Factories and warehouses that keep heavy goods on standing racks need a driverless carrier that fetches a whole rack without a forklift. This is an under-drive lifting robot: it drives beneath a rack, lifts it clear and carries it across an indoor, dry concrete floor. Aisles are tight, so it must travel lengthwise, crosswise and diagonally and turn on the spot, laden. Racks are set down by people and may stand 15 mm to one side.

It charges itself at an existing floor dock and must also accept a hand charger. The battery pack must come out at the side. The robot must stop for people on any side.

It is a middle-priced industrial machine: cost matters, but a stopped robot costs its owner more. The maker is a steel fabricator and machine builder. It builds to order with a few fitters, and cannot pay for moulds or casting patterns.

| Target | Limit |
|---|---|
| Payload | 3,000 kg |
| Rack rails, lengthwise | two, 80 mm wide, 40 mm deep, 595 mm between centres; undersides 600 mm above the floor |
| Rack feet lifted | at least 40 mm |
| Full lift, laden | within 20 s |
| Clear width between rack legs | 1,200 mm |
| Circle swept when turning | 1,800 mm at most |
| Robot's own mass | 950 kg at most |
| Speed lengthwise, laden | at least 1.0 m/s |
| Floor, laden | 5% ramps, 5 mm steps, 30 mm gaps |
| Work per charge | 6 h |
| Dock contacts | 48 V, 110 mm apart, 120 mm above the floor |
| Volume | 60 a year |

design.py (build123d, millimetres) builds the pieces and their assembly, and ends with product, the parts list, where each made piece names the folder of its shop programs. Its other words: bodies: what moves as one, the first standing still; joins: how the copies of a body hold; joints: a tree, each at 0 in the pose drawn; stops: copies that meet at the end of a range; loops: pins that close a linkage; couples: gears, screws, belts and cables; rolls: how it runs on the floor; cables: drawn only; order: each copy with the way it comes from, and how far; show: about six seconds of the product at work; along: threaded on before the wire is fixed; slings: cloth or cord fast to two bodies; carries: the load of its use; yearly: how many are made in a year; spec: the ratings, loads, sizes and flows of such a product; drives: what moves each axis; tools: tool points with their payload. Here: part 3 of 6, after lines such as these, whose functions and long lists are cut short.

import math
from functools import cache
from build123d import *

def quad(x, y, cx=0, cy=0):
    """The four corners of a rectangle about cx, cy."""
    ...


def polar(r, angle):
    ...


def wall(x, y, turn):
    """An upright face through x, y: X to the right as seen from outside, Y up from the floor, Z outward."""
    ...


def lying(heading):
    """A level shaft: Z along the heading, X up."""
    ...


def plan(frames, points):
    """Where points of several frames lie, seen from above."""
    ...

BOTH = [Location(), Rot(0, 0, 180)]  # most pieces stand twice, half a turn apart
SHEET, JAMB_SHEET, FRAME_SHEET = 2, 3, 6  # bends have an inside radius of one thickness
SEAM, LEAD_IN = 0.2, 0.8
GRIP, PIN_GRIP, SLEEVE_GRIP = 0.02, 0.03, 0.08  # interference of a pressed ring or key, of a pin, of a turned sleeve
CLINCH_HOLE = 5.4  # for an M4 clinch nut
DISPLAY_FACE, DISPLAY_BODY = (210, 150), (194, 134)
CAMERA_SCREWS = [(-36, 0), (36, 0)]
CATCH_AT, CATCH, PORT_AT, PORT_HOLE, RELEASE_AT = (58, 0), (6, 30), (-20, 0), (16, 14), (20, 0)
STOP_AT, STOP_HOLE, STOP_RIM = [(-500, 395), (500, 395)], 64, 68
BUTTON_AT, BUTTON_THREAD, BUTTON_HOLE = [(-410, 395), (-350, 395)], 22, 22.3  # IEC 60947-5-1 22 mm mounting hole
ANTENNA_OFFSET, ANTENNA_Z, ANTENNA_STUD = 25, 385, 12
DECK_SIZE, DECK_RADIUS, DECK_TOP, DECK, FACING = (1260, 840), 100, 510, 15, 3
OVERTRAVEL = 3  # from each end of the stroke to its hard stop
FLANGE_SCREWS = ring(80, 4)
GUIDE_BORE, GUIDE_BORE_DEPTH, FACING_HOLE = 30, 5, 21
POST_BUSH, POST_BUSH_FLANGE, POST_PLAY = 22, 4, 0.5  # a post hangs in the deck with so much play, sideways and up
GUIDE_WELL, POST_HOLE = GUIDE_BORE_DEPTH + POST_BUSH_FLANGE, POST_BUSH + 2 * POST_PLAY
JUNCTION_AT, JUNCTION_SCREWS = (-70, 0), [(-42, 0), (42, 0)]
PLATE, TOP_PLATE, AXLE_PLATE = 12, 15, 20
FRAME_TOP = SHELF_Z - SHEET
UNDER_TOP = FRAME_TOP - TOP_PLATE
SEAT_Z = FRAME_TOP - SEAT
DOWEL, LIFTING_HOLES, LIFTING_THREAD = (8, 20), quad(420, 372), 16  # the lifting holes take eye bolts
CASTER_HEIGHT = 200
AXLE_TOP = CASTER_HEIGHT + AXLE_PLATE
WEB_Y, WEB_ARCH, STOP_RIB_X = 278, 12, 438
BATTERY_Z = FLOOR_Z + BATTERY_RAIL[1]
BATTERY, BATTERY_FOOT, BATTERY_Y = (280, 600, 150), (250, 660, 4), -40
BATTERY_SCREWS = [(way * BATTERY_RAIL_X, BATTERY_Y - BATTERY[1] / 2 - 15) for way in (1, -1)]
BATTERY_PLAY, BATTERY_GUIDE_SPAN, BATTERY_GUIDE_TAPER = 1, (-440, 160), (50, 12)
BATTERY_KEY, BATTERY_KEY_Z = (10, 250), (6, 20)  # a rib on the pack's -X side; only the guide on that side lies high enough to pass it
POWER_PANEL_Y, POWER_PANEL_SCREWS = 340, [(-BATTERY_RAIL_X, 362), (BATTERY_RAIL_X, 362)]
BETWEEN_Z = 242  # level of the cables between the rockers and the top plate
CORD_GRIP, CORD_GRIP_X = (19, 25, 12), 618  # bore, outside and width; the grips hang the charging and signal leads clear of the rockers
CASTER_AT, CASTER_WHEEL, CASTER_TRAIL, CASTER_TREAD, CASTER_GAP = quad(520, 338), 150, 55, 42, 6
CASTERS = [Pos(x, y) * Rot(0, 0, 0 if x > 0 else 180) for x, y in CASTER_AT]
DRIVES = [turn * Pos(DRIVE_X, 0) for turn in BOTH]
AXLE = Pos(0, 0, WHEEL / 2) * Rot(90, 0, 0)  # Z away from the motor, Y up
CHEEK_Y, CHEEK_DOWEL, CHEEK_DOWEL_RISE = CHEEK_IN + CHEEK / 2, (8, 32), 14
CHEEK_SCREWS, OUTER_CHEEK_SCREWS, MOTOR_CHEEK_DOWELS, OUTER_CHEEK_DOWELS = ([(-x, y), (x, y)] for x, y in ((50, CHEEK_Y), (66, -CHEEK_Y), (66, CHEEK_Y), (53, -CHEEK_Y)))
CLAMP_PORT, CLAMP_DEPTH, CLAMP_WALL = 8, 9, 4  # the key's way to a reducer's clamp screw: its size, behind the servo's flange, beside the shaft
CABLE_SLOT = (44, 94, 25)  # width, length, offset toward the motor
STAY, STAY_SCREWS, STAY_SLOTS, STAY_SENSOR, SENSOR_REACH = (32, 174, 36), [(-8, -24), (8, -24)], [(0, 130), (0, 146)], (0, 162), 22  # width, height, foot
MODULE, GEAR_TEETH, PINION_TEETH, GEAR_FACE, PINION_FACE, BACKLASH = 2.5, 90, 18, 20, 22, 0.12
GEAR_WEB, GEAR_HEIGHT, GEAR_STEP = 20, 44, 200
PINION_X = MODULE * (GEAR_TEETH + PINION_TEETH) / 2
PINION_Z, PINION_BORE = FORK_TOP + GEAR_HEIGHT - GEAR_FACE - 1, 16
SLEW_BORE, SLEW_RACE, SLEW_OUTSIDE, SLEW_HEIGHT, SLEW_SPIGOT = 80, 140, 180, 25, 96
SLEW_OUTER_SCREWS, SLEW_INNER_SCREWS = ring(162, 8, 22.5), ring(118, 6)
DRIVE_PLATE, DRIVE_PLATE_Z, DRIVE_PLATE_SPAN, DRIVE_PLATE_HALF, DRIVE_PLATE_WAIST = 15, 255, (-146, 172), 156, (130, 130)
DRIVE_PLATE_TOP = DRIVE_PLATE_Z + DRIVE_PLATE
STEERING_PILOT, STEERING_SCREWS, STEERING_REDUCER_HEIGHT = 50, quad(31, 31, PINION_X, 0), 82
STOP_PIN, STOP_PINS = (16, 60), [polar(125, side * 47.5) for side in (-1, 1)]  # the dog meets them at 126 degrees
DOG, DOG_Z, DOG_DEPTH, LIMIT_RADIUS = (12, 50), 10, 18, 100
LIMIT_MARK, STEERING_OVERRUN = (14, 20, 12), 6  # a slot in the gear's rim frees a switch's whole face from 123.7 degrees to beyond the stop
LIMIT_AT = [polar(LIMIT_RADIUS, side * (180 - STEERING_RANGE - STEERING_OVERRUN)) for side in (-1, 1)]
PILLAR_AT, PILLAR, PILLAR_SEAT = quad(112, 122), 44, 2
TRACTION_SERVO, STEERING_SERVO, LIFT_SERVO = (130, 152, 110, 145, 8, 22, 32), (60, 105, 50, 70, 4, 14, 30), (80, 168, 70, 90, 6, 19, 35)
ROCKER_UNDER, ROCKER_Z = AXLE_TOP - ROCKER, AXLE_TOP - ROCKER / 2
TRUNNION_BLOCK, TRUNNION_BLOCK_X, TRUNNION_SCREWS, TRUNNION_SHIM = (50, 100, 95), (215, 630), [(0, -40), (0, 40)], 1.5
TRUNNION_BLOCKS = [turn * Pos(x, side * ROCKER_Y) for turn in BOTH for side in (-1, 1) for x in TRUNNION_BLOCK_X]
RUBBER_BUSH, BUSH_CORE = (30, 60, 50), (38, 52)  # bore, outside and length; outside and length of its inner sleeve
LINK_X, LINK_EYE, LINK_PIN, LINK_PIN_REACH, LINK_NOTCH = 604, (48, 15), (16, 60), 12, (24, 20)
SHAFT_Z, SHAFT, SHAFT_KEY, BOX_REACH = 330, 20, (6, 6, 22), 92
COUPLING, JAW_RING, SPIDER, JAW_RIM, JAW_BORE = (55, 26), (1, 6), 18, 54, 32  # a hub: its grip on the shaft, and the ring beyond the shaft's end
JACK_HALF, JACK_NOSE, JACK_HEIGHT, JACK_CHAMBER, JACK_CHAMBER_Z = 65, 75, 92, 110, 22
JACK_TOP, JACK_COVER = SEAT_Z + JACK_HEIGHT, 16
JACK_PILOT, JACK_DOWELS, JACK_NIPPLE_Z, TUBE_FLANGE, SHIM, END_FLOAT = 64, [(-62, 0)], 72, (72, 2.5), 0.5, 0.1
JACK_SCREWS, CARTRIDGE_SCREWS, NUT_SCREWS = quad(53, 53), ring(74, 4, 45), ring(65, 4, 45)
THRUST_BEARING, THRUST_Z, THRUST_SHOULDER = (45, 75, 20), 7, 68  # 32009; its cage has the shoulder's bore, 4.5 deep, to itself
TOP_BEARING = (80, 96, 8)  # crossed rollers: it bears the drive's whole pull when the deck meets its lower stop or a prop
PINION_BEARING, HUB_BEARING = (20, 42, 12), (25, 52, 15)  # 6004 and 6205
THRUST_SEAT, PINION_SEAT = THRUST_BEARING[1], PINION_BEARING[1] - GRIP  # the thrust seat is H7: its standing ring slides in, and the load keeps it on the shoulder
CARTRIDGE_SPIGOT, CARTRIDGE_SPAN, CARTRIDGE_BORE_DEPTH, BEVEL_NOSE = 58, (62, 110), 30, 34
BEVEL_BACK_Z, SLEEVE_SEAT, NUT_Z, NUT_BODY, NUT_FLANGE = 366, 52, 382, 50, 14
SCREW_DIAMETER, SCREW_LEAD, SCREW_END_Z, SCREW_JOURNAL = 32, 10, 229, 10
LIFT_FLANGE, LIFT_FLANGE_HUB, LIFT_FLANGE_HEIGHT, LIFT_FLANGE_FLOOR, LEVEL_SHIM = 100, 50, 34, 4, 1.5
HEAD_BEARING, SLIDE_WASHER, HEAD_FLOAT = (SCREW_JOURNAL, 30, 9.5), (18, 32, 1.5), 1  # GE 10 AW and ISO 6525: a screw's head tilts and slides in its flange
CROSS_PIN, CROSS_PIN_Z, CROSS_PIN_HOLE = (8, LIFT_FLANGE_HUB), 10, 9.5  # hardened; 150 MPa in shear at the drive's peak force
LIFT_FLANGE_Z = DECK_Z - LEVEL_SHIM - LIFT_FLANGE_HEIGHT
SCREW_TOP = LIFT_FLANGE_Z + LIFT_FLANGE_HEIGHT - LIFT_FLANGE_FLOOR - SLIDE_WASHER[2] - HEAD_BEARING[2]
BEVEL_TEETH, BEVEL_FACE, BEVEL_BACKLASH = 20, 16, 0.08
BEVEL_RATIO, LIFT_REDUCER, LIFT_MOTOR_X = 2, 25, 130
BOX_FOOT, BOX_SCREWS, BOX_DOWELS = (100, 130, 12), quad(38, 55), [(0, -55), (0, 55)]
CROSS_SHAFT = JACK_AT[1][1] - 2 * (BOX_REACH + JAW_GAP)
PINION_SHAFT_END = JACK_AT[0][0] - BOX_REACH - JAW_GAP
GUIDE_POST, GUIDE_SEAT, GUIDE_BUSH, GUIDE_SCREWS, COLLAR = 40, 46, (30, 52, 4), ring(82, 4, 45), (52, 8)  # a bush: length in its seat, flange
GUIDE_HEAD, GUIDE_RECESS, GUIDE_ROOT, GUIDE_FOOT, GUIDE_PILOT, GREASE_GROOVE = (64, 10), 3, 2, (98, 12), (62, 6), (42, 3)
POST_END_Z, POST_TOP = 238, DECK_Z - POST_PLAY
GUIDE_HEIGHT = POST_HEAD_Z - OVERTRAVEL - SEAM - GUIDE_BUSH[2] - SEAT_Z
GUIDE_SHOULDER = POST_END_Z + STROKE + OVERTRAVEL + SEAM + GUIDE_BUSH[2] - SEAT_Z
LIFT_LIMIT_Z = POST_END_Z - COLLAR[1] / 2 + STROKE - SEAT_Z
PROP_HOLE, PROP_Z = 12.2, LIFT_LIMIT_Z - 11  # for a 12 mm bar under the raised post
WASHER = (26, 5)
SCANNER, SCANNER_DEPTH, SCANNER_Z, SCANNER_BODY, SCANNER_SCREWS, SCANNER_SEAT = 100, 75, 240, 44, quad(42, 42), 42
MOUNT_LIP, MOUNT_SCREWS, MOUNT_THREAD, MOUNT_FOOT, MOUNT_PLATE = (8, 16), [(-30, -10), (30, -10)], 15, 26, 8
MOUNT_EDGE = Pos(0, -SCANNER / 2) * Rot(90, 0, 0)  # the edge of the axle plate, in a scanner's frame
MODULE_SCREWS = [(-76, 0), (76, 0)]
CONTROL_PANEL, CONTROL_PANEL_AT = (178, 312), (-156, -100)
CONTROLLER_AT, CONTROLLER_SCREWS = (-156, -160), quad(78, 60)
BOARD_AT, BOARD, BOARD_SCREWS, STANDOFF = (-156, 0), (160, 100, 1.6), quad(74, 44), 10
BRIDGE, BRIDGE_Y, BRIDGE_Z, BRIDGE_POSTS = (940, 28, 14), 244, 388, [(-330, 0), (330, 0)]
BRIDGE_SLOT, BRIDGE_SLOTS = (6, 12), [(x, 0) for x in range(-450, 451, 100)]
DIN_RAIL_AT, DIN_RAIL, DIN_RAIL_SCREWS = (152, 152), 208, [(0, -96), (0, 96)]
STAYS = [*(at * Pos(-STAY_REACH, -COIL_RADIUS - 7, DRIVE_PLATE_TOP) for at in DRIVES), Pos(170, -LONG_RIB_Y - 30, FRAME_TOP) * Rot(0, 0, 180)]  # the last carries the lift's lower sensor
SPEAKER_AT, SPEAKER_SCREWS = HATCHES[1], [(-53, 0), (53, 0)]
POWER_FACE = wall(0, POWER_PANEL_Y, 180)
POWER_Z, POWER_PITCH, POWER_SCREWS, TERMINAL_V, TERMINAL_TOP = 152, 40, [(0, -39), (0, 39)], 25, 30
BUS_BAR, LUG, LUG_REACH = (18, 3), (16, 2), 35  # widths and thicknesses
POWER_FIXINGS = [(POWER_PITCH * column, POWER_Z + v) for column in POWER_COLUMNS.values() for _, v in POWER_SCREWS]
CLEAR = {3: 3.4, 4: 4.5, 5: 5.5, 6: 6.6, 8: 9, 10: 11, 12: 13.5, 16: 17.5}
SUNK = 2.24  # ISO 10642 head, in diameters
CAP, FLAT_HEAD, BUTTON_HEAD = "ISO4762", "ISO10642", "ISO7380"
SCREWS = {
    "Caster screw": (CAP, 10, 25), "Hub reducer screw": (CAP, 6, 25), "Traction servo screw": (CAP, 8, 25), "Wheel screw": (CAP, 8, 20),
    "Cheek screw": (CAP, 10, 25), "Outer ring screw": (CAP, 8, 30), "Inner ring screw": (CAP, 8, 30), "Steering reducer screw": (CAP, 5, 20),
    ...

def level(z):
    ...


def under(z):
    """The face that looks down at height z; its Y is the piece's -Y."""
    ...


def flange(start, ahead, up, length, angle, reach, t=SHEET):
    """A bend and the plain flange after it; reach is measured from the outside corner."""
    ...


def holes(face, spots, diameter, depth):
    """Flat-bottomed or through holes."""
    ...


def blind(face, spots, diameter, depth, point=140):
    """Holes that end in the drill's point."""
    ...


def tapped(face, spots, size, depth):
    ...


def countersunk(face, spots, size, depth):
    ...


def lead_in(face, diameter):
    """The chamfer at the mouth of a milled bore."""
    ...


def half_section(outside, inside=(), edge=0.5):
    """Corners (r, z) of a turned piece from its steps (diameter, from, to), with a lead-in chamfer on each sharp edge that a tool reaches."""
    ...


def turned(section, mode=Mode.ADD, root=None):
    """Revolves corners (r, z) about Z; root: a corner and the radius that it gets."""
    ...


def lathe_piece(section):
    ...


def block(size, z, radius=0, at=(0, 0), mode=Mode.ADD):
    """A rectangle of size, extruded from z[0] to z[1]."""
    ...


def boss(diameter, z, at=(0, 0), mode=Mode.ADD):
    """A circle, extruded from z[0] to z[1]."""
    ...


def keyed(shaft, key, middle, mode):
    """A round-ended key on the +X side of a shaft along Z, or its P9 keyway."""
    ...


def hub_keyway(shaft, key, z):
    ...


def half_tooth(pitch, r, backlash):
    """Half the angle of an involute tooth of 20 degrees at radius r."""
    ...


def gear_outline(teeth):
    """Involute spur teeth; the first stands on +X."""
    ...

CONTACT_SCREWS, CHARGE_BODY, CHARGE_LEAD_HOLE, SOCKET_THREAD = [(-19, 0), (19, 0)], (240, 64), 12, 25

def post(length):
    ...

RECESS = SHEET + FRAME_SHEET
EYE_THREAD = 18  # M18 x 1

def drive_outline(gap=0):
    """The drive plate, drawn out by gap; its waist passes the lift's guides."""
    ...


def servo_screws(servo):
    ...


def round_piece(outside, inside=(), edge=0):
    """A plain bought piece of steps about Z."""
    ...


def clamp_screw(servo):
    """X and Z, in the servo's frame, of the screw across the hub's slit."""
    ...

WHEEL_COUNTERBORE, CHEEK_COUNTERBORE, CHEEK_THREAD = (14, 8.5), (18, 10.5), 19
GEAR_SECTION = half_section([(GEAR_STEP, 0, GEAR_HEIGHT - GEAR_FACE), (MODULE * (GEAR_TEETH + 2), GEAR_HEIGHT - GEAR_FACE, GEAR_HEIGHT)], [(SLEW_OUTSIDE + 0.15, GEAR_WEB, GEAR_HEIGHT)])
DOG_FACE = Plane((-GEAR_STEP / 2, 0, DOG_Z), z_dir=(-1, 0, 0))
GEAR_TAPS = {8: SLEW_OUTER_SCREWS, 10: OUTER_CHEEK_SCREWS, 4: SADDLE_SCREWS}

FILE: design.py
def make_steering_gear():
    """The turntable: a dish round the slewing ring, with the fork under it."""
    teeth = gear_outline(GEAR_TEETH)
    with BuildPart() as part:
        turned(GEAR_SECTION)
        with BuildSketch():
            with Locations((0, CABLE_SLOT[2])):
                SlotOverall(CABLE_SLOT[1], CABLE_SLOT[0], rotation=90)
        extrude(amount=GEAR_WEB, mode=Mode.SUBTRACT)
        holes(level(GEAR_WEB), CHEEK_SCREWS, *CHEEK_COUNTERBORE)
        holes(level(GEAR_WEB), CHEEK_SCREWS, CLEAR[10], GEAR_WEB)
        for size, spots in GEAR_TAPS.items():
            holes(level(GEAR_WEB), spots, size, GEAR_WEB)
        holes(level(GEAR_WEB), MOTOR_CHEEK_DOWELS + OUTER_CHEEK_DOWELS, CHEEK_DOWEL[0], GEAR_WEB)
        with BuildSketch(level(GEAR_HEIGHT)):
            with Locations((-LIMIT_RADIUS, 0)):
                SlotOverall(LIMIT_MARK[1], LIMIT_MARK[0], rotation=90)
        extrude(amount=-LIMIT_MARK[2], mode=Mode.SUBTRACT)
        blind(DOG_FACE, [(0, 0)], DOG[0] - PIN_GRIP, DOG_DEPTH + 1)
        extrude(teeth, GEAR_HEIGHT, (0, 0, 1), mode=Mode.INTERSECT)
    return part.part


PINION_KEY = (5, 5, 18)
PINION_SECTION = half_section([(MODULE * (PINION_TEETH + 2), 0, PINION_FACE)], [(PINION_BORE, 0, PINION_FACE)])


def make_steering_pinion():
    teeth = gear_outline(PINION_TEETH)
    with BuildPart() as part:
        turned(PINION_SECTION)
        extrude(teeth, PINION_FACE, (0, 0, 1), mode=Mode.INTERSECT)
        hub_keyway(PINION_BORE, PINION_KEY, (0, PINION_FACE))
    return part.part

def slewing_outer():
    with BuildPart() as part:
        turned(half_section([(SLEW_OUTSIDE, 0, SLEW_HEIGHT)], [(SLEW_RACE + 1, 0, 7.97), (SLEW_RACE + 6.06, 7.97, 19.03), (SLEW_RACE + 1, 19.03, SLEW_HEIGHT)]))
        holes(level(SLEW_HEIGHT), SLEW_OUTER_SCREWS, 14, 9)
        holes(level(SLEW_HEIGHT), SLEW_OUTER_SCREWS, CLEAR[8], SLEW_HEIGHT)
    return part.part


def slewing_inner():
    top = SLEW_HEIGHT + 2
    with BuildPart() as part:
        turned(half_section([(SLEW_RACE, 2, 8), (SLEW_RACE + 6, 8, 19), (SLEW_RACE, 19, top), (SLEW_SPIGOT - 0.04, top, top + 5)], [(SLEW_BORE, 2, top + 5)]))
        holes(level(top), SLEW_INNER_SCREWS, 8, 20)
    return part.part


DRIVE_PLATE_TAPS = STEERING_SCREWS + plan([DRIVES[0].inverse() * STAYS[0]], STAY_SCREWS)


def make_drive_plate():
    with BuildPart() as part:
        extrude(drive_outline(), DRIVE_PLATE)
        for spots, diameter in (([(0, 0)], SLEW_SPIGOT), ([(PINION_X, 0)], STEERING_PILOT), (PILLAR_AT, CLEAR[12]), (SLEW_INNER_SCREWS, CLEAR[8]),
                                (DRIVE_PLATE_TAPS, 5), (STOP_PINS, STOP_PIN[0] - PIN_GRIP), (LIMIT_AT, 12)):
            holes(level(DRIVE_PLATE), spots, diameter, DRIVE_PLATE)
        holes(under(0), PILLAR_AT, PILLAR, PILLAR_SEAT)
    return part.part


def make_stay():
    """The upper end of a cable coil is tied to its slots; a third one carries a sensor."""
    (width, height, foot), t = STAY, JAMB_SHEET
    with BuildPart() as part:
        block((width, foot - 2 * t), (0, t), at=(0, -t - foot / 2))
        flange((0, -2 * t, 0), (0, 1, 0), (0, 0, -1), width, 90, height, t)
        holes(level(t), STAY_SCREWS, CLEAR[5], t)
        with BuildSketch(Plane.XZ):
            with Locations(*STAY_SLOTS):
                SlotOverall(12, 4)
        extrude(amount=t, mode=Mode.SUBTRACT)
        holes(Plane.XZ.offset(t), [STAY_SENSOR], 12, t)
    return part.part


def steering_reducer_case():
    top = STEERING_REDUCER_HEIGHT
    with BuildPart() as part:
        block((72, 72), (0, 8), 6)
        holes(level(8), [(x - PINION_X, y) for x, y in STEERING_SCREWS], CLEAR[5], 8)
        boss(STEERING_PILOT - 0.04, (-5, 0))
        boss(64, (8, top - 14))
        with BuildSketch(level(top)):
            Rectangle(STEERING_SERVO[0], STEERING_SERVO[0])
            Circle(39, mode=Mode.INTERSECT)
        extrude(amount=-14)
        holes(level(top), servo_screws(STEERING_SERVO), 4, 14)
        turned(half_section([(20.2, -5, 11.9), (50.2, 11.9, 48.1), (30.2, 48.1, top - 4), (STEERING_SERVO[2], top - 4, top)], edge=0), Mode.SUBTRACT)
        holes(Plane.XZ.offset(40), [(clamp_screw(STEERING_SERVO)[0], top - CLAMP_DEPTH)], CLAMP_PORT, 40)
    return part.part


def steering_reducer_output():
    end = PINION_Z - DRIVE_PLATE_TOP
    with BuildPart() as part:
        turned(half_section([(PINION_BORE - 0.02, end + 0.5, end + PINION_FACE), (20, end + PINION_FACE, 12), (50, 12, 48)], [(14.2, 27, 48)], 0))
        keyed(PINION_BORE, PINION_KEY, end + PINION_FACE / 2, Mode.ADD)
        holes(under(end + 0.5), [(0, 0)], 6, 14)
    return part.part


def make_shaft_washer():
    """Holds a pinion on its shaft."""
    with BuildPart() as part:
        boss(WASHER[0], (0, WASHER[1]))
        countersunk(level(WASHER[1]), [(0, 0)], 6, WASHER[1])
    return part.part


# ---------------------------------------------------------------- lift

COVER_BORE, COVER_PILOT, CARTRIDGE_THREAD, JACK_DOWEL_DEPTH = 90, 4, 14, 12
TUBE_SEAT = (TUBE_FLANGE[0], TUBE_FLANGE[1] + END_FLOAT)
COVER_SPIGOT, COVER_SEAT_DEPTH = JACK_CHAMBER - 0.1, COVER_PILOT + TOP_BEARING[2] + SHIM + END_FLOAT
JACK_FACE, NIPPLE_FACE = Plane((-JACK_NOSE, 0, SHAFT_Z - SEAT_Z), (0, 1, 0), (-1, 0, 0)), Plane((JACK_HALF, 0, JACK_NIPPLE_Z), (0, 1, 0), (1, 0, 0))
JACK_WALL = JACK_HALF - JACK_CHAMBER / 2 + 1


def make_jack_housing():
    with BuildPart() as part:
        block((JACK_HALF + JACK_NOSE, 2 * JACK_HALF), (0, JACK_HEIGHT), at=((JACK_HALF - JACK_NOSE) / 2, 0))
        top = level(JACK_HEIGHT)
        holes(top, [(0, 0)], JACK_CHAMBER, JACK_HEIGHT - JACK_CHAMBER_Z)
        holes(top, [(0, 0)], THRUST_SEAT, JACK_HEIGHT - THRUST_Z)
        holes(top, [(0, 0)], THRUST_SHOULDER, JACK_HEIGHT)
        holes(under(0), [(0, 0)], *TUBE_SEAT)
        blind(under(0), JACK_DOWELS, DOWEL[0], JACK_DOWEL_DEPTH)
        holes(NIPPLE_FACE, [(0, 0)], 6, JACK_WALL)
        holes(top, JACK_SCREWS, CLEAR[8], JACK_HEIGHT)
        holes(JACK_FACE, [(0, 0)], CARTRIDGE_SPIGOT, CARTRIDGE_BORE_DEPTH)
        tapped(JACK_FACE, CARTRIDGE_SCREWS, 6, CARTRIDGE_THREAD)
        lead_in(top, JACK_CHAMBER)
        lead_in(JACK_FACE, CARTRIDGE_SPIGOT)
    return part.part


TUBE_BODY, TUBE_BORE, TUBE_FLOOR, TUBE_END = 48, 40, 3, SCREW_END_Z - OVERTRAVEL - 6 - SEAT_Z
TUBE_SECTION = half_section([(TUBE_BODY, TUBE_END, UNDER_TOP - SEAT_Z), (JACK_PILOT - 0.04, UNDER_TOP - SEAT_Z, 0), (TUBE_FLANGE[0] - 0.04, 0, TUBE_FLANGE[1])],
                            [(TUBE_BORE, TUBE_END + TUBE_FLOOR, TUBE_FLANGE[1])])


def make_screw_tube():
    """Hangs in the top plate and carries no load: its flange is the jack's pilot, and it keeps the grease in and the dust off the screw's tail."""
    return lathe_piece(TUBE_SECTION)


def grease_nipple():
    """Bought: DIN 71412 A, M6."""
    with BuildPart() as part:
        turned([(0, -5), (3, -5), (3, 3), (2.2, 3), (2.2, 6), (3.25, 7.5), (2, 10), (0, 10)])
        with BuildSketch():
            RegularPolygon(3.5, 6, major_radius=False)
        extrude(amount=3)
    return part.part


def shim(bore, outside, thickness=SHIM):
    """Bought: a plain ring."""
    return round_piece([(outside, 0, thickness)], [(bore, 0, thickness)])


def make_jack_cover():
    with BuildPart() as part:
        block((2 * JACK_HALF, 2 * JACK_HALF), (0, JACK_COVER))
        boss(COVER_SPIGOT, (-COVER_PILOT, 0))
        holes(level(JACK_COVER), [(0, 0)], COVER_BORE, JACK_COVER + COVER_PILOT)
        holes(under(-COVER_PILOT), [(0, 0)], TOP_BEARING[1], COVER_SEAT_DEPTH)
        lead_in(under(-COVER_PILOT), TOP_BEARING[1])
        holes(level(JACK_COVER), JACK_SCREWS, CLEAR[8], JACK_COVER)
    return part.part


SLEEVE_Z = SEAT_Z + THRUST_Z
SLEEVE_SECTION = half_section([(d, a - SLEEVE_Z, b - SLEEVE_Z) for d, a, b in (
    (THRUST_BEARING[0] + GRIP, SLEEVE_Z, SLEEVE_Z + THRUST_BEARING[2] + SHIM), (SLEEVE_SEAT - 0.03, SLEEVE_Z + THRUST_BEARING[2] + SHIM, BEVEL_BACK_Z),
    (TOP_BEARING[0] + 5, BEVEL_BACK_Z, JACK_TOP), (TOP_BEARING[0] + 0.01, JACK_TOP, NUT_Z))],
    [(SCREW_DIAMETER + 3, 0, NUT_Z - 6 - SLEEVE_Z), (NUT_BODY, NUT_Z - 6 - SLEEVE_Z, NUT_Z - SLEEVE_Z)])


def make_nut_sleeve():
    """Carries the ball nut and the bevel wheel on the taper roller bearing."""
    with BuildPart() as part:
        turned(SLEEVE_SECTION)
        holes(level(NUT_Z - SLEEVE_Z), NUT_SCREWS, CLEAR[6], NUT_Z - BEVEL_BACK_Z)
    return part.part


def bevel_cone(teeth, mate):
    """Gives (r, z) of a point that lies so far above the pitch cone, at the teeth's outer end or their inner one. The apex is the origin."""
    angle, distance = math.degrees(math.atan2(teeth, mate)), MODULE * math.hypot(teeth, mate) / 2
    cos, sin = polar(1, angle)

    def point(above, inner=False):
        share = 1 - inner * BEVEL_FACE / distance
        return share * (distance * sin + above * cos), share * (distance * cos - above * sin)

    return point, distance * sin / cos


def bevel_gaps(teeth, mate, first):
    """Cuts straight teeth: each gap is an involute on the back cone that runs to the apex."""
    point, pitch = bevel_cone(teeth, mate)
    r, z = point(0)
    start = max(-1.25 * MODULE, pitch * (math.cos(math.radians(20)) - 1))
    flank = []
    for above in (start + (1.3 * MODULE - start) * k / 5 for k in range(6)):
        half = 90 * MODULE / pitch - half_tooth(pitch, pitch + above, BEVEL_BACKLASH)
        along, across = polar(pitch + above, half)
        flank.append((across, along - pitch))
    with BuildSketch(Plane((r, 0, z), (0, 1, 0), (-r, 0, -z))) as gap:
        with BuildLine():
            Spline(flank)
            Spline([(-x, y) for x, y in flank])
            Line(flank[-1], (-flank[-1][0], flank[-1][1]))
            root = [flank[0], *([(0.85 * flank[0][0], -1.25 * MODULE)] * (start > -1.25 * MODULE))]
            Polyline(*root, *[(-x, y) for x, y in root[::-1]])
        make_face()
    cutter = Solid.make_loft([gap.sketch.wire().scale(share, (0, 0, 0)) for share in (0.66, 1.06)], ruled=True)
    with PolarLocations(0, teeth, first):
        add(cutter, mode=Mode.SUBTRACT)


def bevel_wheel():
    """Bought: straight bevel gear; a gap lies on X."""
    teeth, back = (BEVEL_RATIO * BEVEL_TEETH, BEVEL_TEETH), BEVEL_BACK_Z - SHAFT_Z
    point, _ = bevel_cone(*teeth)
    front = point(-2 * MODULE, True)
    with BuildPart() as part:
        turned([(SLEEVE_SEAT / 2, front[1]), front, point(MODULE, True), point(MODULE), point(-2.5 * MODULE), (42, back), (SLEEVE_SEAT / 2 + 0.5, back), (SLEEVE_SEAT / 2, back - 0.5)])
        bevel_gaps(*teeth, 0)
        holes(level(back), NUT_SCREWS, 6, 12)
    return part.part


def bevel_pinion():
    """Bought: its mate; a tooth lies on X."""
    teeth, back = (BEVEL_TEETH, BEVEL_RATIO * BEVEL_TEETH), CARTRIDGE_SPAN[0] - SHIM
    point, _ = bevel_cone(*teeth)
    front, heel = point(-2.4 * MODULE, True), point(-2.2 * MODULE)
    with BuildPart() as part:
        turned([(SHAFT / 2, BEVEL_NOSE), (front[0], BEVEL_NOSE), front, point(MODULE, True), point(MODULE), heel, (heel[0], back - 2), (13, back - 2), (13, back), (SHAFT / 2, back)])
        bevel_gaps(*teeth, 180 / BEVEL_TEETH)
        hub_keyway(SHAFT, SHAFT_KEY, (BEVEL_NOSE, back))
    return part.part


NUT_NIPPLE = (33, 0)


def ball_nut():
    with BuildPart() as part:
        turned(half_section([(NUT_BODY - 0.03, -5, 0), (80, 0, NUT_FLANGE), (NUT_BODY, NUT_FLANGE, 69)], [(SCREW_DIAMETER + 0.1, -5, 69)]))
        holes(level(NUT_FLANGE), NUT_SCREWS, CLEAR[6], NUT_FLANGE)
        holes(level(NUT_FLANGE), [NUT_NIPPLE], 6, 8)
    return part.part


def ball_screw():
    """Its shoulder is the origin."""
    with BuildPart() as part:
        turned(half_section([(SCREW_DIAMETER, SCREW_END_Z - SCREW_TOP, 0), (SCREW_JOURNAL - 0.02, 0, 5)]))
        holes(Plane.YZ.offset(SCREW_DIAMETER), [(0, LIFT_FLANGE_Z + CROSS_PIN_Z - SCREW_TOP)], CROSS_PIN[0] - PIN_GRIP, 2 * SCREW_DIAMETER)
    return part.part


def head_bearing():
    """Bought: axial spherical plain bearing, shaft washer below; its two washers are drawn as one"""
    bore, outside, height = HEAD_BEARING
    return round_piece([(outside - 2.5, 0, 3), (outside, 3, height)], [(bore, 0, 6), (16.5, 6, height)], 0.3)


FLANGE_NECK, HEAD_POCKET = LIFT_FLANGE_HEIGHT / 2, (SCREW_DIAMETER + 2 * HEAD_FLOAT, LIFT_FLANGE_HEIGHT - LIFT_FLANGE_FLOOR)
LIFT_FLANGE_SECTION = half_section([(LIFT_FLANGE_HUB, 0, FLANGE_NECK), (LIFT_FLANGE, FLANGE_NECK, LIFT_FLANGE_HEIGHT)], [(HEAD_POCKET[0], 0, HEAD_POCKET[1])])


def make_lift_flange():
    """A cup over the screw's head. The cross pin lies loose in it: it takes the screw's torque and keeps the deck on, but passes no bending."""
    with BuildPart() as part:
        turned(LIFT_FLANGE_SECTION)
        holes(level(LIFT_FLANGE_HEIGHT), FLANGE_SCREWS, 8, LIFT_FLANGE_HEIGHT)
        holes(Plane.YZ.offset(LIFT_FLANGE_HUB), [(0, CROSS_PIN_Z)], CROSS_PIN_HOLE, 2 * LIFT_FLANGE_HUB)
    return part.part


def make_level_shim():
    """A quarter turn of a flange sets its height to 2.5 mm; this is then picked from sheets of 0.3 to 3, so that the four jacks carry alike."""
    with BuildPart() as part:
        boss(LIFT_FLANGE, (0, LEVEL_SHIM))
        holes(level(LEVEL_SHIM), FLANGE_SCREWS, CLEAR[8], LEVEL_SHIM)
    return part.part


CARTRIDGE_FLANGE = 8
CARTRIDGE_SECTION = half_section(
    [(CARTRIDGE_SPIGOT - 0.04, CARTRIDGE_SPAN[0], JACK_NOSE), (88, JACK_NOSE, JACK_NOSE + CARTRIDGE_FLANGE), (56, JACK_NOSE + CARTRIDGE_FLANGE, CARTRIDGE_SPAN[1])],
    [(PINION_SEAT, CARTRIDGE_SPAN[0], CARTRIDGE_SPAN[0] + PINION_BEARING[2]), (36, CARTRIDGE_SPAN[0] + PINION_BEARING[2], CARTRIDGE_SPAN[1] - PINION_BEARING[2]),
     (PINION_SEAT, CARTRIDGE_SPAN[1] - PINION_BEARING[2], CARTRIDGE_SPAN[1])])


def make_cartridge():
    """Holds the pinion shaft's two bearings."""
    with BuildPart() as part:
        turned(CARTRIDGE_SECTION)
        holes(level(JACK_NOSE + CARTRIDGE_FLANGE), CARTRIDGE_SCREWS, CLEAR[6], CARTRIDGE_FLANGE)
    return part.part


SPACER, SPACER_LENGTH = 25, CARTRIDGE_SPAN[1] - CARTRIDGE_SPAN[0] - 2 * PINION_BEARING[2]
SPACER_SECTION = half_section([(SPACER, 0, SPACER_LENGTH)], [(SHAFT + 0.1, 0, SPACER_LENGTH)], 0.3)


def make_bearing_spacer():
    """Between the inner rings, so that the pinion's screw clamps them without loading the balls."""
    return lathe_piece(SPACER_SECTION)


KEY_INSET, SHAFT_END_TAP = 15, 13
PINION_SHAFT_SECTION = half_section([(SHAFT + 0.01, BEVEL_NOSE + 0.5, CARTRIDGE_SPAN[1]), (25, CARTRIDGE_SPAN[1], CARTRIDGE_SPAN[1] + 6), (SHAFT, CARTRIDGE_SPAN[1] + 6, PINION_SHAFT_END)])
PINION_SHAFT_KEYS = [BEVEL_NOSE + KEY_INSET, PINION_SHAFT_END - KEY_INSET]
CROSS_SHAFT_SECTION, CROSS_SHAFT_KEYS = half_section([(SHAFT, 0, CROSS_SHAFT)]), [KEY_INSET, CROSS_SHAFT - KEY_INSET]


def make_pinion_shaft():
    with BuildPart() as part:
        turned(PINION_SHAFT_SECTION)
        for middle in PINION_SHAFT_KEYS:
            keyed(SHAFT, SHAFT_KEY, middle, Mode.SUBTRACT)
        tapped(under(BEVEL_NOSE + 0.5), [(0, 0)], 6, SHAFT_END_TAP)
    return part.part


def make_cross_shaft():
    with BuildPart() as part:
        turned(CROSS_SHAFT_SECTION)
        for middle in CROSS_SHAFT_KEYS:
            keyed(SHAFT, SHAFT_KEY, middle, Mode.SUBTRACT)
    return part.part


def shaft_key():
    with BuildPart() as part:
        keyed(SHAFT, SHAFT_KEY, 0, Mode.ADD)
    return part.part


def sectors(middles, bore, z):
    """Jaws of 30 degrees, out to a coupling's rim."""
    with BuildSketch(level(z[0])) as sketch:
        for middle in middles:
            Polygon((0, 0), polar(COUPLING[0], middle - 15), polar(COUPLING[0], middle + 15), align=None)
        Circle(JAW_RIM / 2 - 0.5, mode=Mode.INTERSECT)
        Circle(bore / 2, mode=Mode.SUBTRACT)
    extrude(sketch.sketch, z[1] - z[0])


def half_hub(side):
    """One half of what grips the shaft, which ends on z = 0."""
    diameter, length = COUPLING
    with BuildSketch(level(-length)) as sketch:
        with Locations(Rot(0, 0, 90 + 90 * side)):
            Circle(diameter / 2)
            Circle(SHAFT / 2, mode=Mode.SUBTRACT)
            with Locations((diameter / 2 - 0.5, 0)):
                Rectangle(diameter, diameter + 2, mode=Mode.SUBTRACT)
    extrude(sketch.sketch, length + JAW_RING[0])


def coupling():
    """Bought: one keyed hub of a jaw coupling. It is open on one side, so the coupling is laid onto shafts that already stand."""
    with BuildPart() as part:
        turned(half_section([(JAW_RIM, *JAW_RING)], [(SHAFT - 2, *JAW_RING)], 0))
        half_hub(1)
        sectors(range(30, 360, 120), JAW_BORE + 0.4, (JAW_RING[1], JAW_RING[1] + SPIDER - 2))
        hub_keyway(SHAFT, SHAFT_KEY, (-COUPLING[1], JAW_RING[0]))
    return part.part


def coupling_shell():
    """Bought: the half shell that closes a hub; its two screws are not drawn"""
    with BuildPart() as part:
        half_hub(-1)
    return part.part


def coupling_spider():
    """Bought: the elastic star between the jaws."""
    with BuildPart() as part:
        turned(half_section([(JAW_BORE, 0, SPIDER)], [(27, 0, SPIDER)], 0))
        sectors(range(0, 360, 60), JAW_BORE - 2, (0, SPIDER))
    return part.part


def bevel_box(planetary=False):
    """Bought: T gearbox on its foot, input along +X; with a planetary stage and a servo flange if asked."""
    foot = SEAT_Z - SHAFT_Z
    with BuildPart() as part:
        block((86, 86), (foot + BOX_FOOT[2], 43), 6)
        block(BOX_FOOT, (foot, foot + BOX_FOOT[2]), 8)
        holes(level(foot + BOX_FOOT[2]), BOX_SCREWS, CLEAR[8], BOX_FOOT[2])
        holes(level(foot + BOX_FOOT[2]), BOX_DOWELS, DOWEL[0], BOX_FOOT[2])
        for heading in (0, 90, -90):
            with BuildSketch(Plane(lying(heading)).offset(43)):
                Circle(28)
            extrude(amount=7)
        if planetary:
            with BuildSketch(Plane.YZ.offset(50)):
                Circle(38)
            extrude(amount=LIFT_MOTOR_X - 64)
            with BuildSketch(Plane.YZ.offset(LIFT_MOTOR_X)):
                RectangleRounded(LIFT_SERVO[0], LIFT_SERVO[0], 6)
            extrude(amount=-14)
            flange_face = Plane.YZ.offset(LIFT_MOTOR_X)
            holes(flange_face, servo_screws(LIFT_SERVO), 6, 14)
            holes(flange_face, [(0, 0)], LIFT_SERVO[2], 4)
            holes(flange_face, [(0, 0)], LIFT_SERVO[5] + 16.2, 40)
            holes(Plane.YZ.offset(91.1), [(0, 0)], 62.2, 33.2)
            holes(level(LIFT_SERVO[0] / 2), [(LIFT_MOTOR_X - CLAMP_DEPTH, clamp_screw(LIFT_SERVO)[0])], CLAMP_PORT, LIFT_SERVO[0] / 2)
        Box(72.2, 72.2, 72.2, mode=Mode.SUBTRACT)
        for heading in (0, 90, -90):
            holes(Plane(lying(heading)).offset(60), [(0, 0)], SHAFT + 0.1, 30)
    return part.part


BOX_GEAR = [(0, 20.5), (20, 20.5), (30, 30.5), (24, 36), (SHAFT / 2, 36)]


def box_shaft():
    """One of a gearbox's shafts, with its mitre gear and key."""
    with BuildPart() as part:
        turned([*BOX_GEAR, (SHAFT / 2, BOX_REACH - 0.5), (SHAFT / 2 - 0.5, BOX_REACH), (0, BOX_REACH)])
        keyed(SHAFT, SHAFT_KEY, BOX_REACH - KEY_INSET, Mode.ADD)
    return part.part


def box_carrier():
    """The lift gearbox's planet carrier with its mitre gear."""
    return lathe_piece([*BOX_GEAR, (SHAFT / 2, 58), (31, 58), (31, 91), (7.1, 91), (7.1, 70), (0, 70)])


GUIDE_BODY, GUIDE_ROOM, POST_END_TAP, POST_HEAD_TAP = 66, 54, 23, 26
GUIDE_NIPPLE_Z = (GUIDE_SHOULDER + GUIDE_HEIGHT) / 2
GUIDE_SECTION = half_section([(GUIDE_PILOT[0] - 0.04, -GUIDE_PILOT[1], 0), (GUIDE_FOOT[0], 0, GUIDE_FOOT[1]), (GUIDE_BODY, GUIDE_FOOT[1], GUIDE_HEIGHT)],
                             [(GUIDE_ROOM, -GUIDE_PILOT[1], GUIDE_SHOULDER), (GUIDE_SEAT, GUIDE_SHOULDER, GUIDE_HEIGHT)])
GUIDE_BUSH_BORE, GROOVE_Z = GUIDE_POST + 0.14, -GUIDE_BUSH[0] / 2
GUIDE_BUSH_SECTION = half_section([(GUIDE_SEAT + SLEEVE_GRIP, -GUIDE_BUSH[0], 0), (GUIDE_BUSH[1], 0, GUIDE_BUSH[2])],
                                  [(GUIDE_BUSH_BORE, -GUIDE_BUSH[0], GUIDE_BUSH[2] - GUIDE_ROOT), (GUIDE_POST + 2 * GUIDE_ROOT, GUIDE_BUSH[2] - GUIDE_ROOT, GUIDE_BUSH[2])])
LIMIT_FACE, PROP_FACE = Plane.YZ.offset(GUIDE_BODY / 2), Plane.XZ.offset(GUIDE_BODY / 2)


def make_guide_housing():
    """Has a bush in each end of its seat; a nipple fills the room between them with grease, through which the post runs.
    At the top of the stroke the collar stands before the sensor, and a bar through the cross hole props the deck for service."""
    with BuildPart() as part:
        turned(GUIDE_SECTION)
        holes(level(GUIDE_FOOT[1]), GUIDE_SCREWS, CLEAR[8], GUIDE_FOOT[1])
        holes(LIMIT_FACE, [(0, LIFT_LIMIT_Z)], 12, GUIDE_BODY / 4)
        holes(LIMIT_FACE, [(0, GUIDE_NIPPLE_Z)], 6, GUIDE_BODY / 4)
        holes(PROP_FACE, [(0, PROP_Z)], PROP_HOLE, GUIDE_BODY)
    return part.part


def make_guide_bush():
    """The flanges of the two are the lift's stops. Pressing closes the bore by 0.05; the groove holds grease."""
    with BuildPart() as part:
        turned(GUIDE_BUSH_SECTION)
        holes(level(GROOVE_Z), [(0, 0)], *GREASE_GROOVE)
    return part.part


def guide_post_section(stock=0):
    return half_section([(GUIDE_POST + stock, POST_END_Z - POST_TOP, -GUIDE_HEAD[1]), (GUIDE_HEAD[0], -GUIDE_HEAD[1], 0)], [(POST_BUSH + 0.05, -GUIDE_RECESS, 0)])


def make_guide_post():
    """The four posts take all side load. Each hangs in the deck by a bush and follows its own housing:
    the deck may slope 15 mrad over it and stand 0.5 off its pitch before the post feels either."""
    with BuildPart() as part:
        turned(guide_post_section(), root=((GUIDE_POST / 2, -GUIDE_HEAD[1]), GUIDE_ROOT))
        tapped(level(-GUIDE_RECESS), [(0, 0)], 10, POST_HEAD_TAP)
        tapped(under(POST_END_Z - POST_TOP), [(0, 0)], 10, POST_END_TAP)
    return part.part


POST_BUSH_SHANK = DECK - GUIDE_WELL + POST_PLAY + GUIDE_RECESS
POST_BUSH_SECTION = half_section([(POST_BUSH, -POST_BUSH_SHANK, 0), (GUIDE_BORE - 3 * POST_PLAY, 0, POST_BUSH_FLANGE)])


def make_post_bush():
    """Screwed tight into a post's head; its shank is longer than the deck is thick under the well, so it clamps nothing but the post."""
    with BuildPart() as part:
        turned(POST_BUSH_SECTION)
        countersunk(level(POST_BUSH_FLANGE), [(0, 0)], 10, POST_BUSH_FLANGE + POST_BUSH_SHANK)
    return part.part


def make_stop_collar():
    with BuildPart() as part:
        boss(COLLAR[0], (0, COLLAR[1]))
        countersunk(level(COLLAR[1]), [(0, 0)], 10, COLLAR[1])
    return part.part


# ---------------------------------------------------------------- electrics: made

POWER_PANEL_HALF, POWER_PANEL_TOP, POWER_PANEL_FOOT = 138, 200, 42


def make_power_panel():
    """Stands on the battery rails behind the far lower door"""
    t, back = JAMB_SHEET, POWER_PANEL_Y - JAMB_SHEET
    with BuildPart() as part:
        block((2 * POWER_PANEL_HALF, POWER_PANEL_FOOT - 2 * t), (BATTERY_Z, BATTERY_Z + t), at=(0, back + t + POWER_PANEL_FOOT / 2))
        flange((0, back + 2 * t, BATTERY_Z), (0, -1, 0), (0, 0, -1), 2 * POWER_PANEL_HALF, 90, POWER_PANEL_TOP - BATTERY_Z, t)
        holes(level(BATTERY_Z + t), POWER_PANEL_SCREWS, CLEAR[8], t)
        holes(Plane(POWER_FACE), POWER_FIXINGS, CLINCH_HOLE, t)
    return part.part


def bar_holes(count):
    return [(k * POWER_PITCH, 0) for k in range(count)]


def bus_bar(count):
    """Links so many terminals in a row"""
    width, thickness = BUS_BAR
    with BuildPart() as part:
        block(((count - 1) * POWER_PITCH + width, width), (0, thickness), 3, ((count - 1) * POWER_PITCH / 2, 0))
        holes(level(thickness), bar_holes(count), CLEAR[8], thickness)
    return part.part


def make_short_bus_bar():
    return bus_bar(2)


def make_long_bus_bar():
    return bus_bar(4)


STANDOFF_SHANK = 4.2


def make_control_panel():
    """Carries the controller and the I/O board"""
    with BuildPart() as part:
        block(CONTROL_PANEL, (0, SHEET), 6, CONTROL_PANEL_AT)
        holes(level(SHEET), plan([Pos(CONTROLLER_AT)], CONTROLLER_SCREWS), CLEAR[5], SHEET)
        holes(level(SHEET), plan([Pos(BOARD_AT)], BOARD_SCREWS), STANDOFF_SHANK, SHEET)
    return part.part


def make_io_board():
    with BuildPart() as part:
        block(BOARD, (0, BOARD[2]))
        holes(level(BOARD[2]), BOARD_SCREWS, 3.2, BOARD[2])
    return part.part


BRIDGE_POST = BRIDGE_Z - SHEET - FRAME_TOP


def make_cable_bridge():
    """The bundles are tied to its slots"""
    half = BRIDGE[1] / 2 - 2 * SHEET
    with BuildPart() as part:
        block((BRIDGE[0], 2 * half), (-SHEET, 0))
        for way in (1, -1):
            flange((0, way * half, 0), (0, way, 0), (0, 0, 1), BRIDGE[0], 90, BRIDGE[2])
        block(BRIDGE_SLOT, (-SHEET, 0), 2, BRIDGE_SLOTS, Mode.SUBTRACT)
        holes(level(0), BRIDGE_POSTS, CLEAR[8], SHEET)
    return part.part


def make_bridge_post():
    return post(BRIDGE_POST)


MOUNT_HEIGHT, MOUNT_FRONT = SCANNER_Z - AXLE_TOP, Plane(MOUNT_EDGE).offset(MOUNT_LIP[0])


def make_scanner_mount():
    """Holds the scanner out over a rocker's wing. Its lip is screwed to the axle plate's edge, from behind the scanner cover"""
    lip, drop = MOUNT_LIP
    with BuildPart() as part:
        block((SCANNER, SCANNER + lip), (MOUNT_HEIGHT - MOUNT_PLATE, MOUNT_HEIGHT), at=(0, -lip / 2))
        block((SCANNER, MOUNT_FOOT + lip), (0, MOUNT_HEIGHT), at=(0, (MOUNT_FOOT - lip - SCANNER) / 2))
        block((SCANNER, lip), (-drop, 0), at=(0, -(SCANNER + lip) / 2))
        holes(level(MOUNT_HEIGHT), SCANNER_SCREWS, 5, MOUNT_HEIGHT)
        holes(MOUNT_FRONT, MOUNT_SCREWS, CLEAR[5], lip)
    return part.part


# ---------------------------------------------------------------- electrics: bought

BATTERY_PLUG = (0, BATTERY[1] / 2 + 14, 126)


def battery():
    with BuildPart() as part:
        block(BATTERY, (0, BATTERY[2]), 8)
        block(BATTERY_FOOT, (0, BATTERY_FOOT[2]), 6)
        block((CLEAR[8] + 2 * BATTERY_PLAY, CLEAR[8]), (0, BATTERY_FOOT[2]), 4.4, [(x, y - BATTERY_Y) for x, y in BATTERY_SCREWS], Mode.SUBTRACT)
        block(BATTERY_KEY, BATTERY_KEY_Z, at=(-(BATTERY[0] + BATTERY_KEY[0]) / 2, (BATTERY[1] - BATTERY_KEY[1]) / 2 - 8))
        block((120, BATTERY[1] + 60), (60, 72), 12)
        block((96, 18), (60, 72), 4, [(0, way * (BATTERY[1] / 2 + 10)) for way in (-1, 1)], Mode.SUBTRACT)
        block((110, 28), (BATTERY_PLUG[2] - 14, BATTERY_PLUG[2] + 14), 3, (0, BATTERY[1] / 2))
    return part.part


def scanner():
    with BuildPart() as part:
        block((SCANNER, SCANNER), (0, SCANNER_BODY), 8)
        turned([(0, SCANNER_BODY), (34, SCANNER_BODY), (34, 48), (43, 71), (45, 71), (45, 77), (44, 78), (0, 78)])
        block((16, 20), (5, 19), 2, (0, SCANNER / 2))
        holes(level(SCANNER_BODY), SCANNER_SCREWS, CLEAR[5], SCANNER_BODY)
        holes(level(SCANNER_BODY), SCANNER_SCREWS, 10, SCANNER_BODY - SCANNER_SEAT)
    return part.part


MODULE_PLUGS, MODULE_TOP = (-48, -16, 16, 48), 100  # supply, bus, encoder, motor

def module(width):
    """A servo drive or converter on its foot, with fins at one side and plugs on top."""
    with BuildPart() as part:
        block((166, width), (0, 4), 3)
        block((136, width), (4, MODULE_TOP - 8))
        block((8, 8), (10, MODULE_TOP - 8), at=[(x, 4 - width / 2) for x in range(-56, 57, 16)], mode=Mode.SUBTRACT)
        block((24, 16), (MODULE_TOP - 8, MODULE_TOP), 2, [(x, 2) for x in MODULE_PLUGS])
        holes(level(4), MODULE_SCREWS, CLEAR[5], 4)
    return part.part


CONTROLLER_TOP, CONTROLLER_PLUGS = 54, [(x, y) for y in (-48, 48) for x in (-55, -33, -11, 11, 33, 55)]


def controller():
    with BuildPart() as part:
        block((168, 136), (0, 3), 4)
        block((140, 136), (3, CONTROLLER_TOP - 8), 4)
        block((132, 6), (CONTROLLER_TOP - 16, CONTROLLER_TOP - 8), at=[(0, y) for y in range(-24, 25, 12)], mode=Mode.SUBTRACT)
        block((16, 14), (CONTROLLER_TOP - 8, CONTROLLER_TOP), 1, CONTROLLER_PLUGS)
        holes(level(3), CONTROLLER_SCREWS, CLEAR[5], 3)
    return part.part


def din_rail():
    """EN 60715 top hat rail, 35 x 7.5."""
    with BuildPart() as part:
        block((27, DIN_RAIL), (0, 7.5))
        block((35, DIN_RAIL), (6.5, 7.5))
        block((25, DIN_RAIL), (1, 7.5), mode=Mode.SUBTRACT)
        holes(level(1), DIN_RAIL_SCREWS, CLEAR[5], 1)
    return part.part


def rail_module(width, height):
    """A housing that snaps onto the rail."""
    with BuildPart() as part:
        block((100, width), (4, height - 18))
        block((88, width - 6), (height - 18, height), 2)
        block((35.2, width), (6.4, 7.5), mode=Mode.SUBTRACT)
        block((33.8, width), (4, 6.4), mode=Mode.SUBTRACT)
    return part.part


TERMINALS, ISOLATOR_TERMINALS, TERMINAL_THREAD = [(0, -TERMINAL_V), (0, TERMINAL_V)], [(way * POWER_PITCH / 2, -TERMINAL_V) for way in (-1, 1)], 18
COIL_PLUG = 60  # from the panel


def power_part(kind):
    """Fuse holder, isolator or contactor, with two M8 terminals that face the door."""
    terminals = ISOLATOR_TERMINALS if kind == "isolator" else TERMINALS
    with BuildPart() as part:
        block((30, 90), (0, 3), 4)
        block((POWER_PITCH + 30 if kind == "isolator" else 36, 68), (3, TERMINAL_TOP - 4), 4)
        boss(16, (TERMINAL_TOP - 4, TERMINAL_TOP), terminals)
        if kind == "contactor":
            boss(30, (TERMINAL_TOP - 4, COIL_PLUG))
        elif kind == "isolator":
            boss(36, (TERMINAL_TOP - 4, 52), (0, 10))
            block((10, 44), (52, 70), 3, (0, 10))
        else:
            block((22, 28), (TERMINAL_TOP - 4, 44), 3)
        holes(level(TERMINAL_TOP), terminals, 8, TERMINAL_THREAD)
        holes(level(3), POWER_SCREWS, CLEAR[4], 3)
    return part.part


def cable_lug(angled=False):
    """Bought: tubular lug for M8. Its barrel points along +Y, or stands up beside the screw."""
    width, thickness = LUG
    with BuildPart() as part:
        block((width, 30), (0, thickness), 3, (0, 7))
        with BuildSketch(Plane((0, 16, thickness)) if angled else Plane((0, 15, 6), z_dir=(0, 1, 0))):
            Circle(6)
        extrude(amount=LUG_REACH - 15)
        holes(level(thickness), [(0, 0)], CLEAR[8], thickness)
    return part.part


def speaker():
    with BuildPart() as part:
        block((120, 66), (0, 3), 8)
        turned([(0, 3), (32, 3), (32, 14), (20, 26), (20, 40), (0, 40)])
        turned([(0, 0), (28, 0), (8, 16), (0, 14)], Mode.SUBTRACT)
        holes(level(3), SPEAKER_SCREWS, CLEAR[5], 3)
    return part.part


def camera():
    with BuildPart() as part:
        block((54, 44), (-36, -5), 13)
        fillet(part.edges().group_by(Axis.Z)[-1], 4)
        block((82, 18), (-RECESS - 3, -RECESS), 3)
        with BuildSketch(level(-5)):
            SlotOverall(42, 22)
        extrude(amount=-1.5, mode=Mode.SUBTRACT)
        holes(level(-RECESS), CAMERA_SCREWS, CLEAR[3], 3)
    return part.part


def camera_glass():
    with BuildPart() as part:
        with BuildSketch(level(-6.5)):
            SlotOverall(41.8, 21.8)
        extrude(amount=1.6)
    return part.part


def barbed(radius):
    """The part of a panel fitting's section that snaps behind the wall, from behind forward."""
    return [(radius - 0.2, -SHEET - 4), (radius + 0.5, -SHEET - 0.05), (radius - 0.2, -SHEET - 0.05), (radius - 0.2, 0)]


def stop_cup():
    r = STOP_HOLE / 2
    with BuildPart() as part:
        turned([(11.15, -24), (r - 3, -24), *barbed(r), (STOP_RIM / 2, 0), (STOP_RIM / 2, 1.5), (STOP_RIM / 2 - 1, 2.5), (r - 2, 2.5), (r - 5, -21), (11.15, -21)])
        for angle in range(45, 360, 90):  # ribs round the button
            with BuildSketch(Plane.XZ.rotated((0, 0, angle))):
                Polygon((r - 11, -21), (r - 4.5, -21), (r - 2, -1), (r - 3.5, -1), align=None)
            extrude(amount=1.5, both=True)
    return part.part


STOP_DEPTH = 66


def stop_button():
    with BuildPart() as part:
        turned([(0, -30), (15, -30), (15, -24), (11.1, -24), (11.1, -21), (14, -21), (14, -6), (19, -5), (20, -3), (20, 3), (18, 6), (12, 7.5), (11.5, 7), (0, 7.5)])
        block((30, 40), (-STOP_DEPTH, -30), 2)
    return part.part


def push_button():
    r = BUTTON_THREAD / 2
    return lathe_piece([(0, -38), (r - 1.5, -38), (r - 1.5, -16), (r, -15), (r, 0), (14.5, 0), (14.5, 1.5), (13, 3), (9.5, 3), (9.5, 2), (0, 2.5)])


def antenna():
    with BuildPart() as part:
        boss(48, (0, 18))
        fillet(part.edges().group_by(Axis.Z)[-1], 3)
        boss(ANTENNA_STUD, (-14, 0))
    return part.part


def snap_in(face, body, depth, behind):
    """A rectangular fitting whose bezel lies on z = 0, with a catch behind the wall at each side."""
    with BuildPart() as part:
        block(face, (0, 3), 2)
        block(body, (-depth, 0), 2)
        with BuildSketch(Plane.XZ):
            Polygon((-body[0] / 2, -behind - 5), (body[0] / 2, -behind - 5), (body[0] / 2 + 0.7, -behind - 0.05), (-body[0] / 2 - 0.7, -behind - 0.05), align=None)
        extrude(amount=body[1] / 4, both=True)
    return part.part


DISPLAY_DEPTH, PORT_DEPTH = 34, 24
DISPLAY_SCREEN, DISPLAY_SILL, DISPLAY_TAB = (158, 92), (200, 20), (44, 12)


def display():
    with BuildPart() as part:
        add(snap_in(DISPLAY_FACE, DISPLAY_BODY, DISPLAY_DEPTH, SHEET))
        block(DISPLAY_SCREEN, (2, 3), mode=Mode.SUBTRACT)
        block(DISPLAY_SILL, (3, 7), 2, (0, (DISPLAY_SILL[1] - DISPLAY_FACE[1]) / 2 + 4))
        block(DISPLAY_TAB, (3, 5), 2, ((DISPLAY_TAB[0] - DISPLAY_SCREEN[0]) / 2, (DISPLAY_SCREEN[1] + DISPLAY_TAB[1]) / 2 + 2))
    return part.part


def service_port():
    with BuildPart() as part:
        add(snap_in((22, 20), [v - 2 * SEAM for v in PORT_HOLE], PORT_DEPTH, JAMB_SHEET))
        block((11.8, 8.2), (-11, 3), mode=Mode.SUBTRACT)  # RJ45
    return part.part


SOCKET_DEPTH, SOCKET_RIM, SOCKET_MOUTH, SOCKET_POLES = 28, (30, 4), 22, [(-5, 0), (5, 0)]


def charge_socket():
    """Two power poles and four small ones; the plug links two of these, which make last and break first."""
    with BuildPart() as part:
        turned(half_section([(SOCKET_THREAD, -SOCKET_DEPTH, 0), (SOCKET_RIM[0], 0, SOCKET_RIM[1])], [(SOCKET_MOUTH, -14, SOCKET_RIM[1])]))
        boss(SOCKET_MOUTH - 4, (-14, -2))
        holes(level(-2), SOCKET_POLES, 4, 11)
        holes(level(-2), quad(2, 5.5), 1.5, 8)
    return part.part


def socket_cap():
    """A stopper with a pull tab, on a strap that is folded under it."""
    rim, top = SOCKET_RIM
    with BuildPart() as part:
        turned(half_section([(SOCKET_MOUTH + 0.3, -1, top), (rim + 2, top, top + 3)], [(SOCKET_MOUTH - 4, -1, top)], 0.6))
        block((14, 12), (top + 1, top + 3), 5, (0, rim / 2))
        with BuildSketch(Plane.YZ):
            with Locations((-rim / 2 - 1, (top + 3) / 2)):
                SlotOverall(18, top + 3)
                SlotOverall(15, top, mode=Mode.SUBTRACT)
            with Locations((-rim / 2 - SEAM, 0)):
                Rectangle(rim, top + 1, align=Align.MIN, mode=Mode.SUBTRACT)
        extrude(amount=3, both=True)
    return part.part


EYE_LENGTH, SWITCH_LENGTH = 42, 45


def rack_sensor():
    return round_piece([(EYE_THREAD, -EYE_LENGTH, 0), (21, 0, 2.5), (18.5, 2.5, 3.5), (21, 3.5, 6), (18, 6, 8)], edge=0.6)


def limit_switch():
    return round_piece([(12, 0, SWITCH_LENGTH)], edge=0.5)


def junction_box():
    with BuildPart() as part:
        block((96, 24), (0, 3), 4)
        block((70, 60), (0, 28), 4)
        holes(level(3), JUNCTION_SCREWS, CLEAR[4], 3)
    return part.part


# ---------------------------------------------------------------- standard parts


@cache
def screw(standard, size, length):
    """Its origin is the face that bears on the work; a countersunk head's top."""
    r, lead = size / 2, 0.1 * size
    shank = [(0, -length), (r - lead, -length), (r, lead - length)]
    with BuildPart() as part:
        if standard == CAP:
            head, key = {3: (5.5, 2.5), 4: (7, 3), 5: (8.5, 4), 6: (10, 5), 8: (13, 6), 10: (16, 8), 12: (18, 10)}[size]
            top = size
            turned([*shank, (r, 0), (head / 2, 0), (head / 2, top - lead), (head / 2 - lead, top), (0, top)])
        elif standard == BUTTON_HEAD:
            top, key = 0.55 * size, {4: 2.5, 5: 3}[size]
            turned([*shank, (r, 0), (0.95 * size, 0), (0.95 * size, 0.15 * top), (0.75 * size, 0.65 * top), (0.4 * size, top), (0, top)])
        else:
            top, key = 0, {4: 2.5, 5: 3, 6: 4, 8: 5, 10: 6, 12: 8}[size]
            turned([*shank, (r, r - SUNK * r), (SUNK * r, 0), (0, 0)])
        with BuildSketch(level(top)):
            RegularPolygon(key / 2, 6, major_radius=False)
        extrude(amount=-0.44 * size, mode=Mode.SUBTRACT)
    return part.part


def nut(size, flats, height):
    with BuildPart() as part:
        with BuildSketch():
            RegularPolygon(flats / 2, 6, major_radius=False)
            Circle(size / 2, mode=Mode.SUBTRACT)
        extrude(amount=height)
    return part.part


def clinch_nut():
    return round_piece([(CLINCH_HOLE, -0.9, 0), (7.9, 0, 2)], [(4, -0.9, 2)])


def grommet(hole, bore, length):
    """Pushed into a plate's hole as far as its lip, which lies on z = 0."""
    return round_piece([(hole + 0.4, -length, 0), (hole + 4, 0, 2)], [(bore, -length, 2)], 0.5)


def cord_grip():
    """Bought: a ring that snaps shut round a bundle; its stud is screwed into the plate above z = 0."""
    (bore, outside, width), drop = CORD_GRIP, UNDER_TOP - BETWEEN_Z
    with BuildPart() as part:
        with BuildSketch(Plane.YZ):
            with Locations((0, -drop)):
                Circle(outside / 2)
        extrude(amount=width / 2, both=True)
        boss(10, (-drop, 0))
        boss(5, (0, 10))
        holes(Plane.YZ.offset(width / 2), [(0, -drop)], bore, width)
    return part.part


def port_plug():
    return round_piece([(CLAMP_PORT + 0.3, -6, 0), (CLAMP_PORT + 3, 0, 1.5)], edge=0.4)


def dowel(size, length):
    return round_piece([(size, 0, length)], edge=0.1 * size)


# ---------------------------------------------------------------- where everything stands


def up(z):
    return Pos(0, 0, z)


def frames(outer, *inner):
    """Each inner place in each outer frame."""
    return [a * b for a in outer for b in inner]


def spread(outer, points, z=0, turn=Location()):
    """A pattern at height z in each frame."""
    return frames(outer, *[Pos(x, y, z) * turn for x, y in points])


def placed(piece, places):
    return [at * piece for at in places]


def screws(name):
    return placed(screw(*SCREWS[name]), SCREWED[name])


TRUNNION_TOPS = frames(TRUNNION_BLOCKS, up(UNDER_TOP - TRUNNION_SHIM))
BUSHES = [at * up(ROCKER_Z) * lying(0 if k % 2 else 180) for k, at in enumerate(TRUNNION_BLOCKS)]  # Z leaves the rocker
TRUNNIONS, TRUNNION_WASHERS = (frames(BUSHES, up(way * BUSH_CORE[1] / 2)) for way in (-1, 1))
LINKS = frames(BOTH, up(ROCKER_Z) * wall(LINK_X, 0, 0))  # Z toward the drive rocker
WEBS = frames(BOTH, *[wall(0, side * (WEB_Y + PLATE / 2), 0) for side in (-1, 1)])
CASTER_TOPS = frames(CASTERS, up(CASTER_HEIGHT))
CASTER_AXLES = frames(CASTERS, Pos(CASTER_TRAIL, 0, CASTER_WHEEL / 2) * Rot(90, 0, 0))
CASTER_WHEELS = frames(CASTER_AXLES, *[up(way * (CASTER_GAP + CASTER_TREAD) / 2) for way in (1, -1)])
AXLES = frames(DRIVES, AXLE)
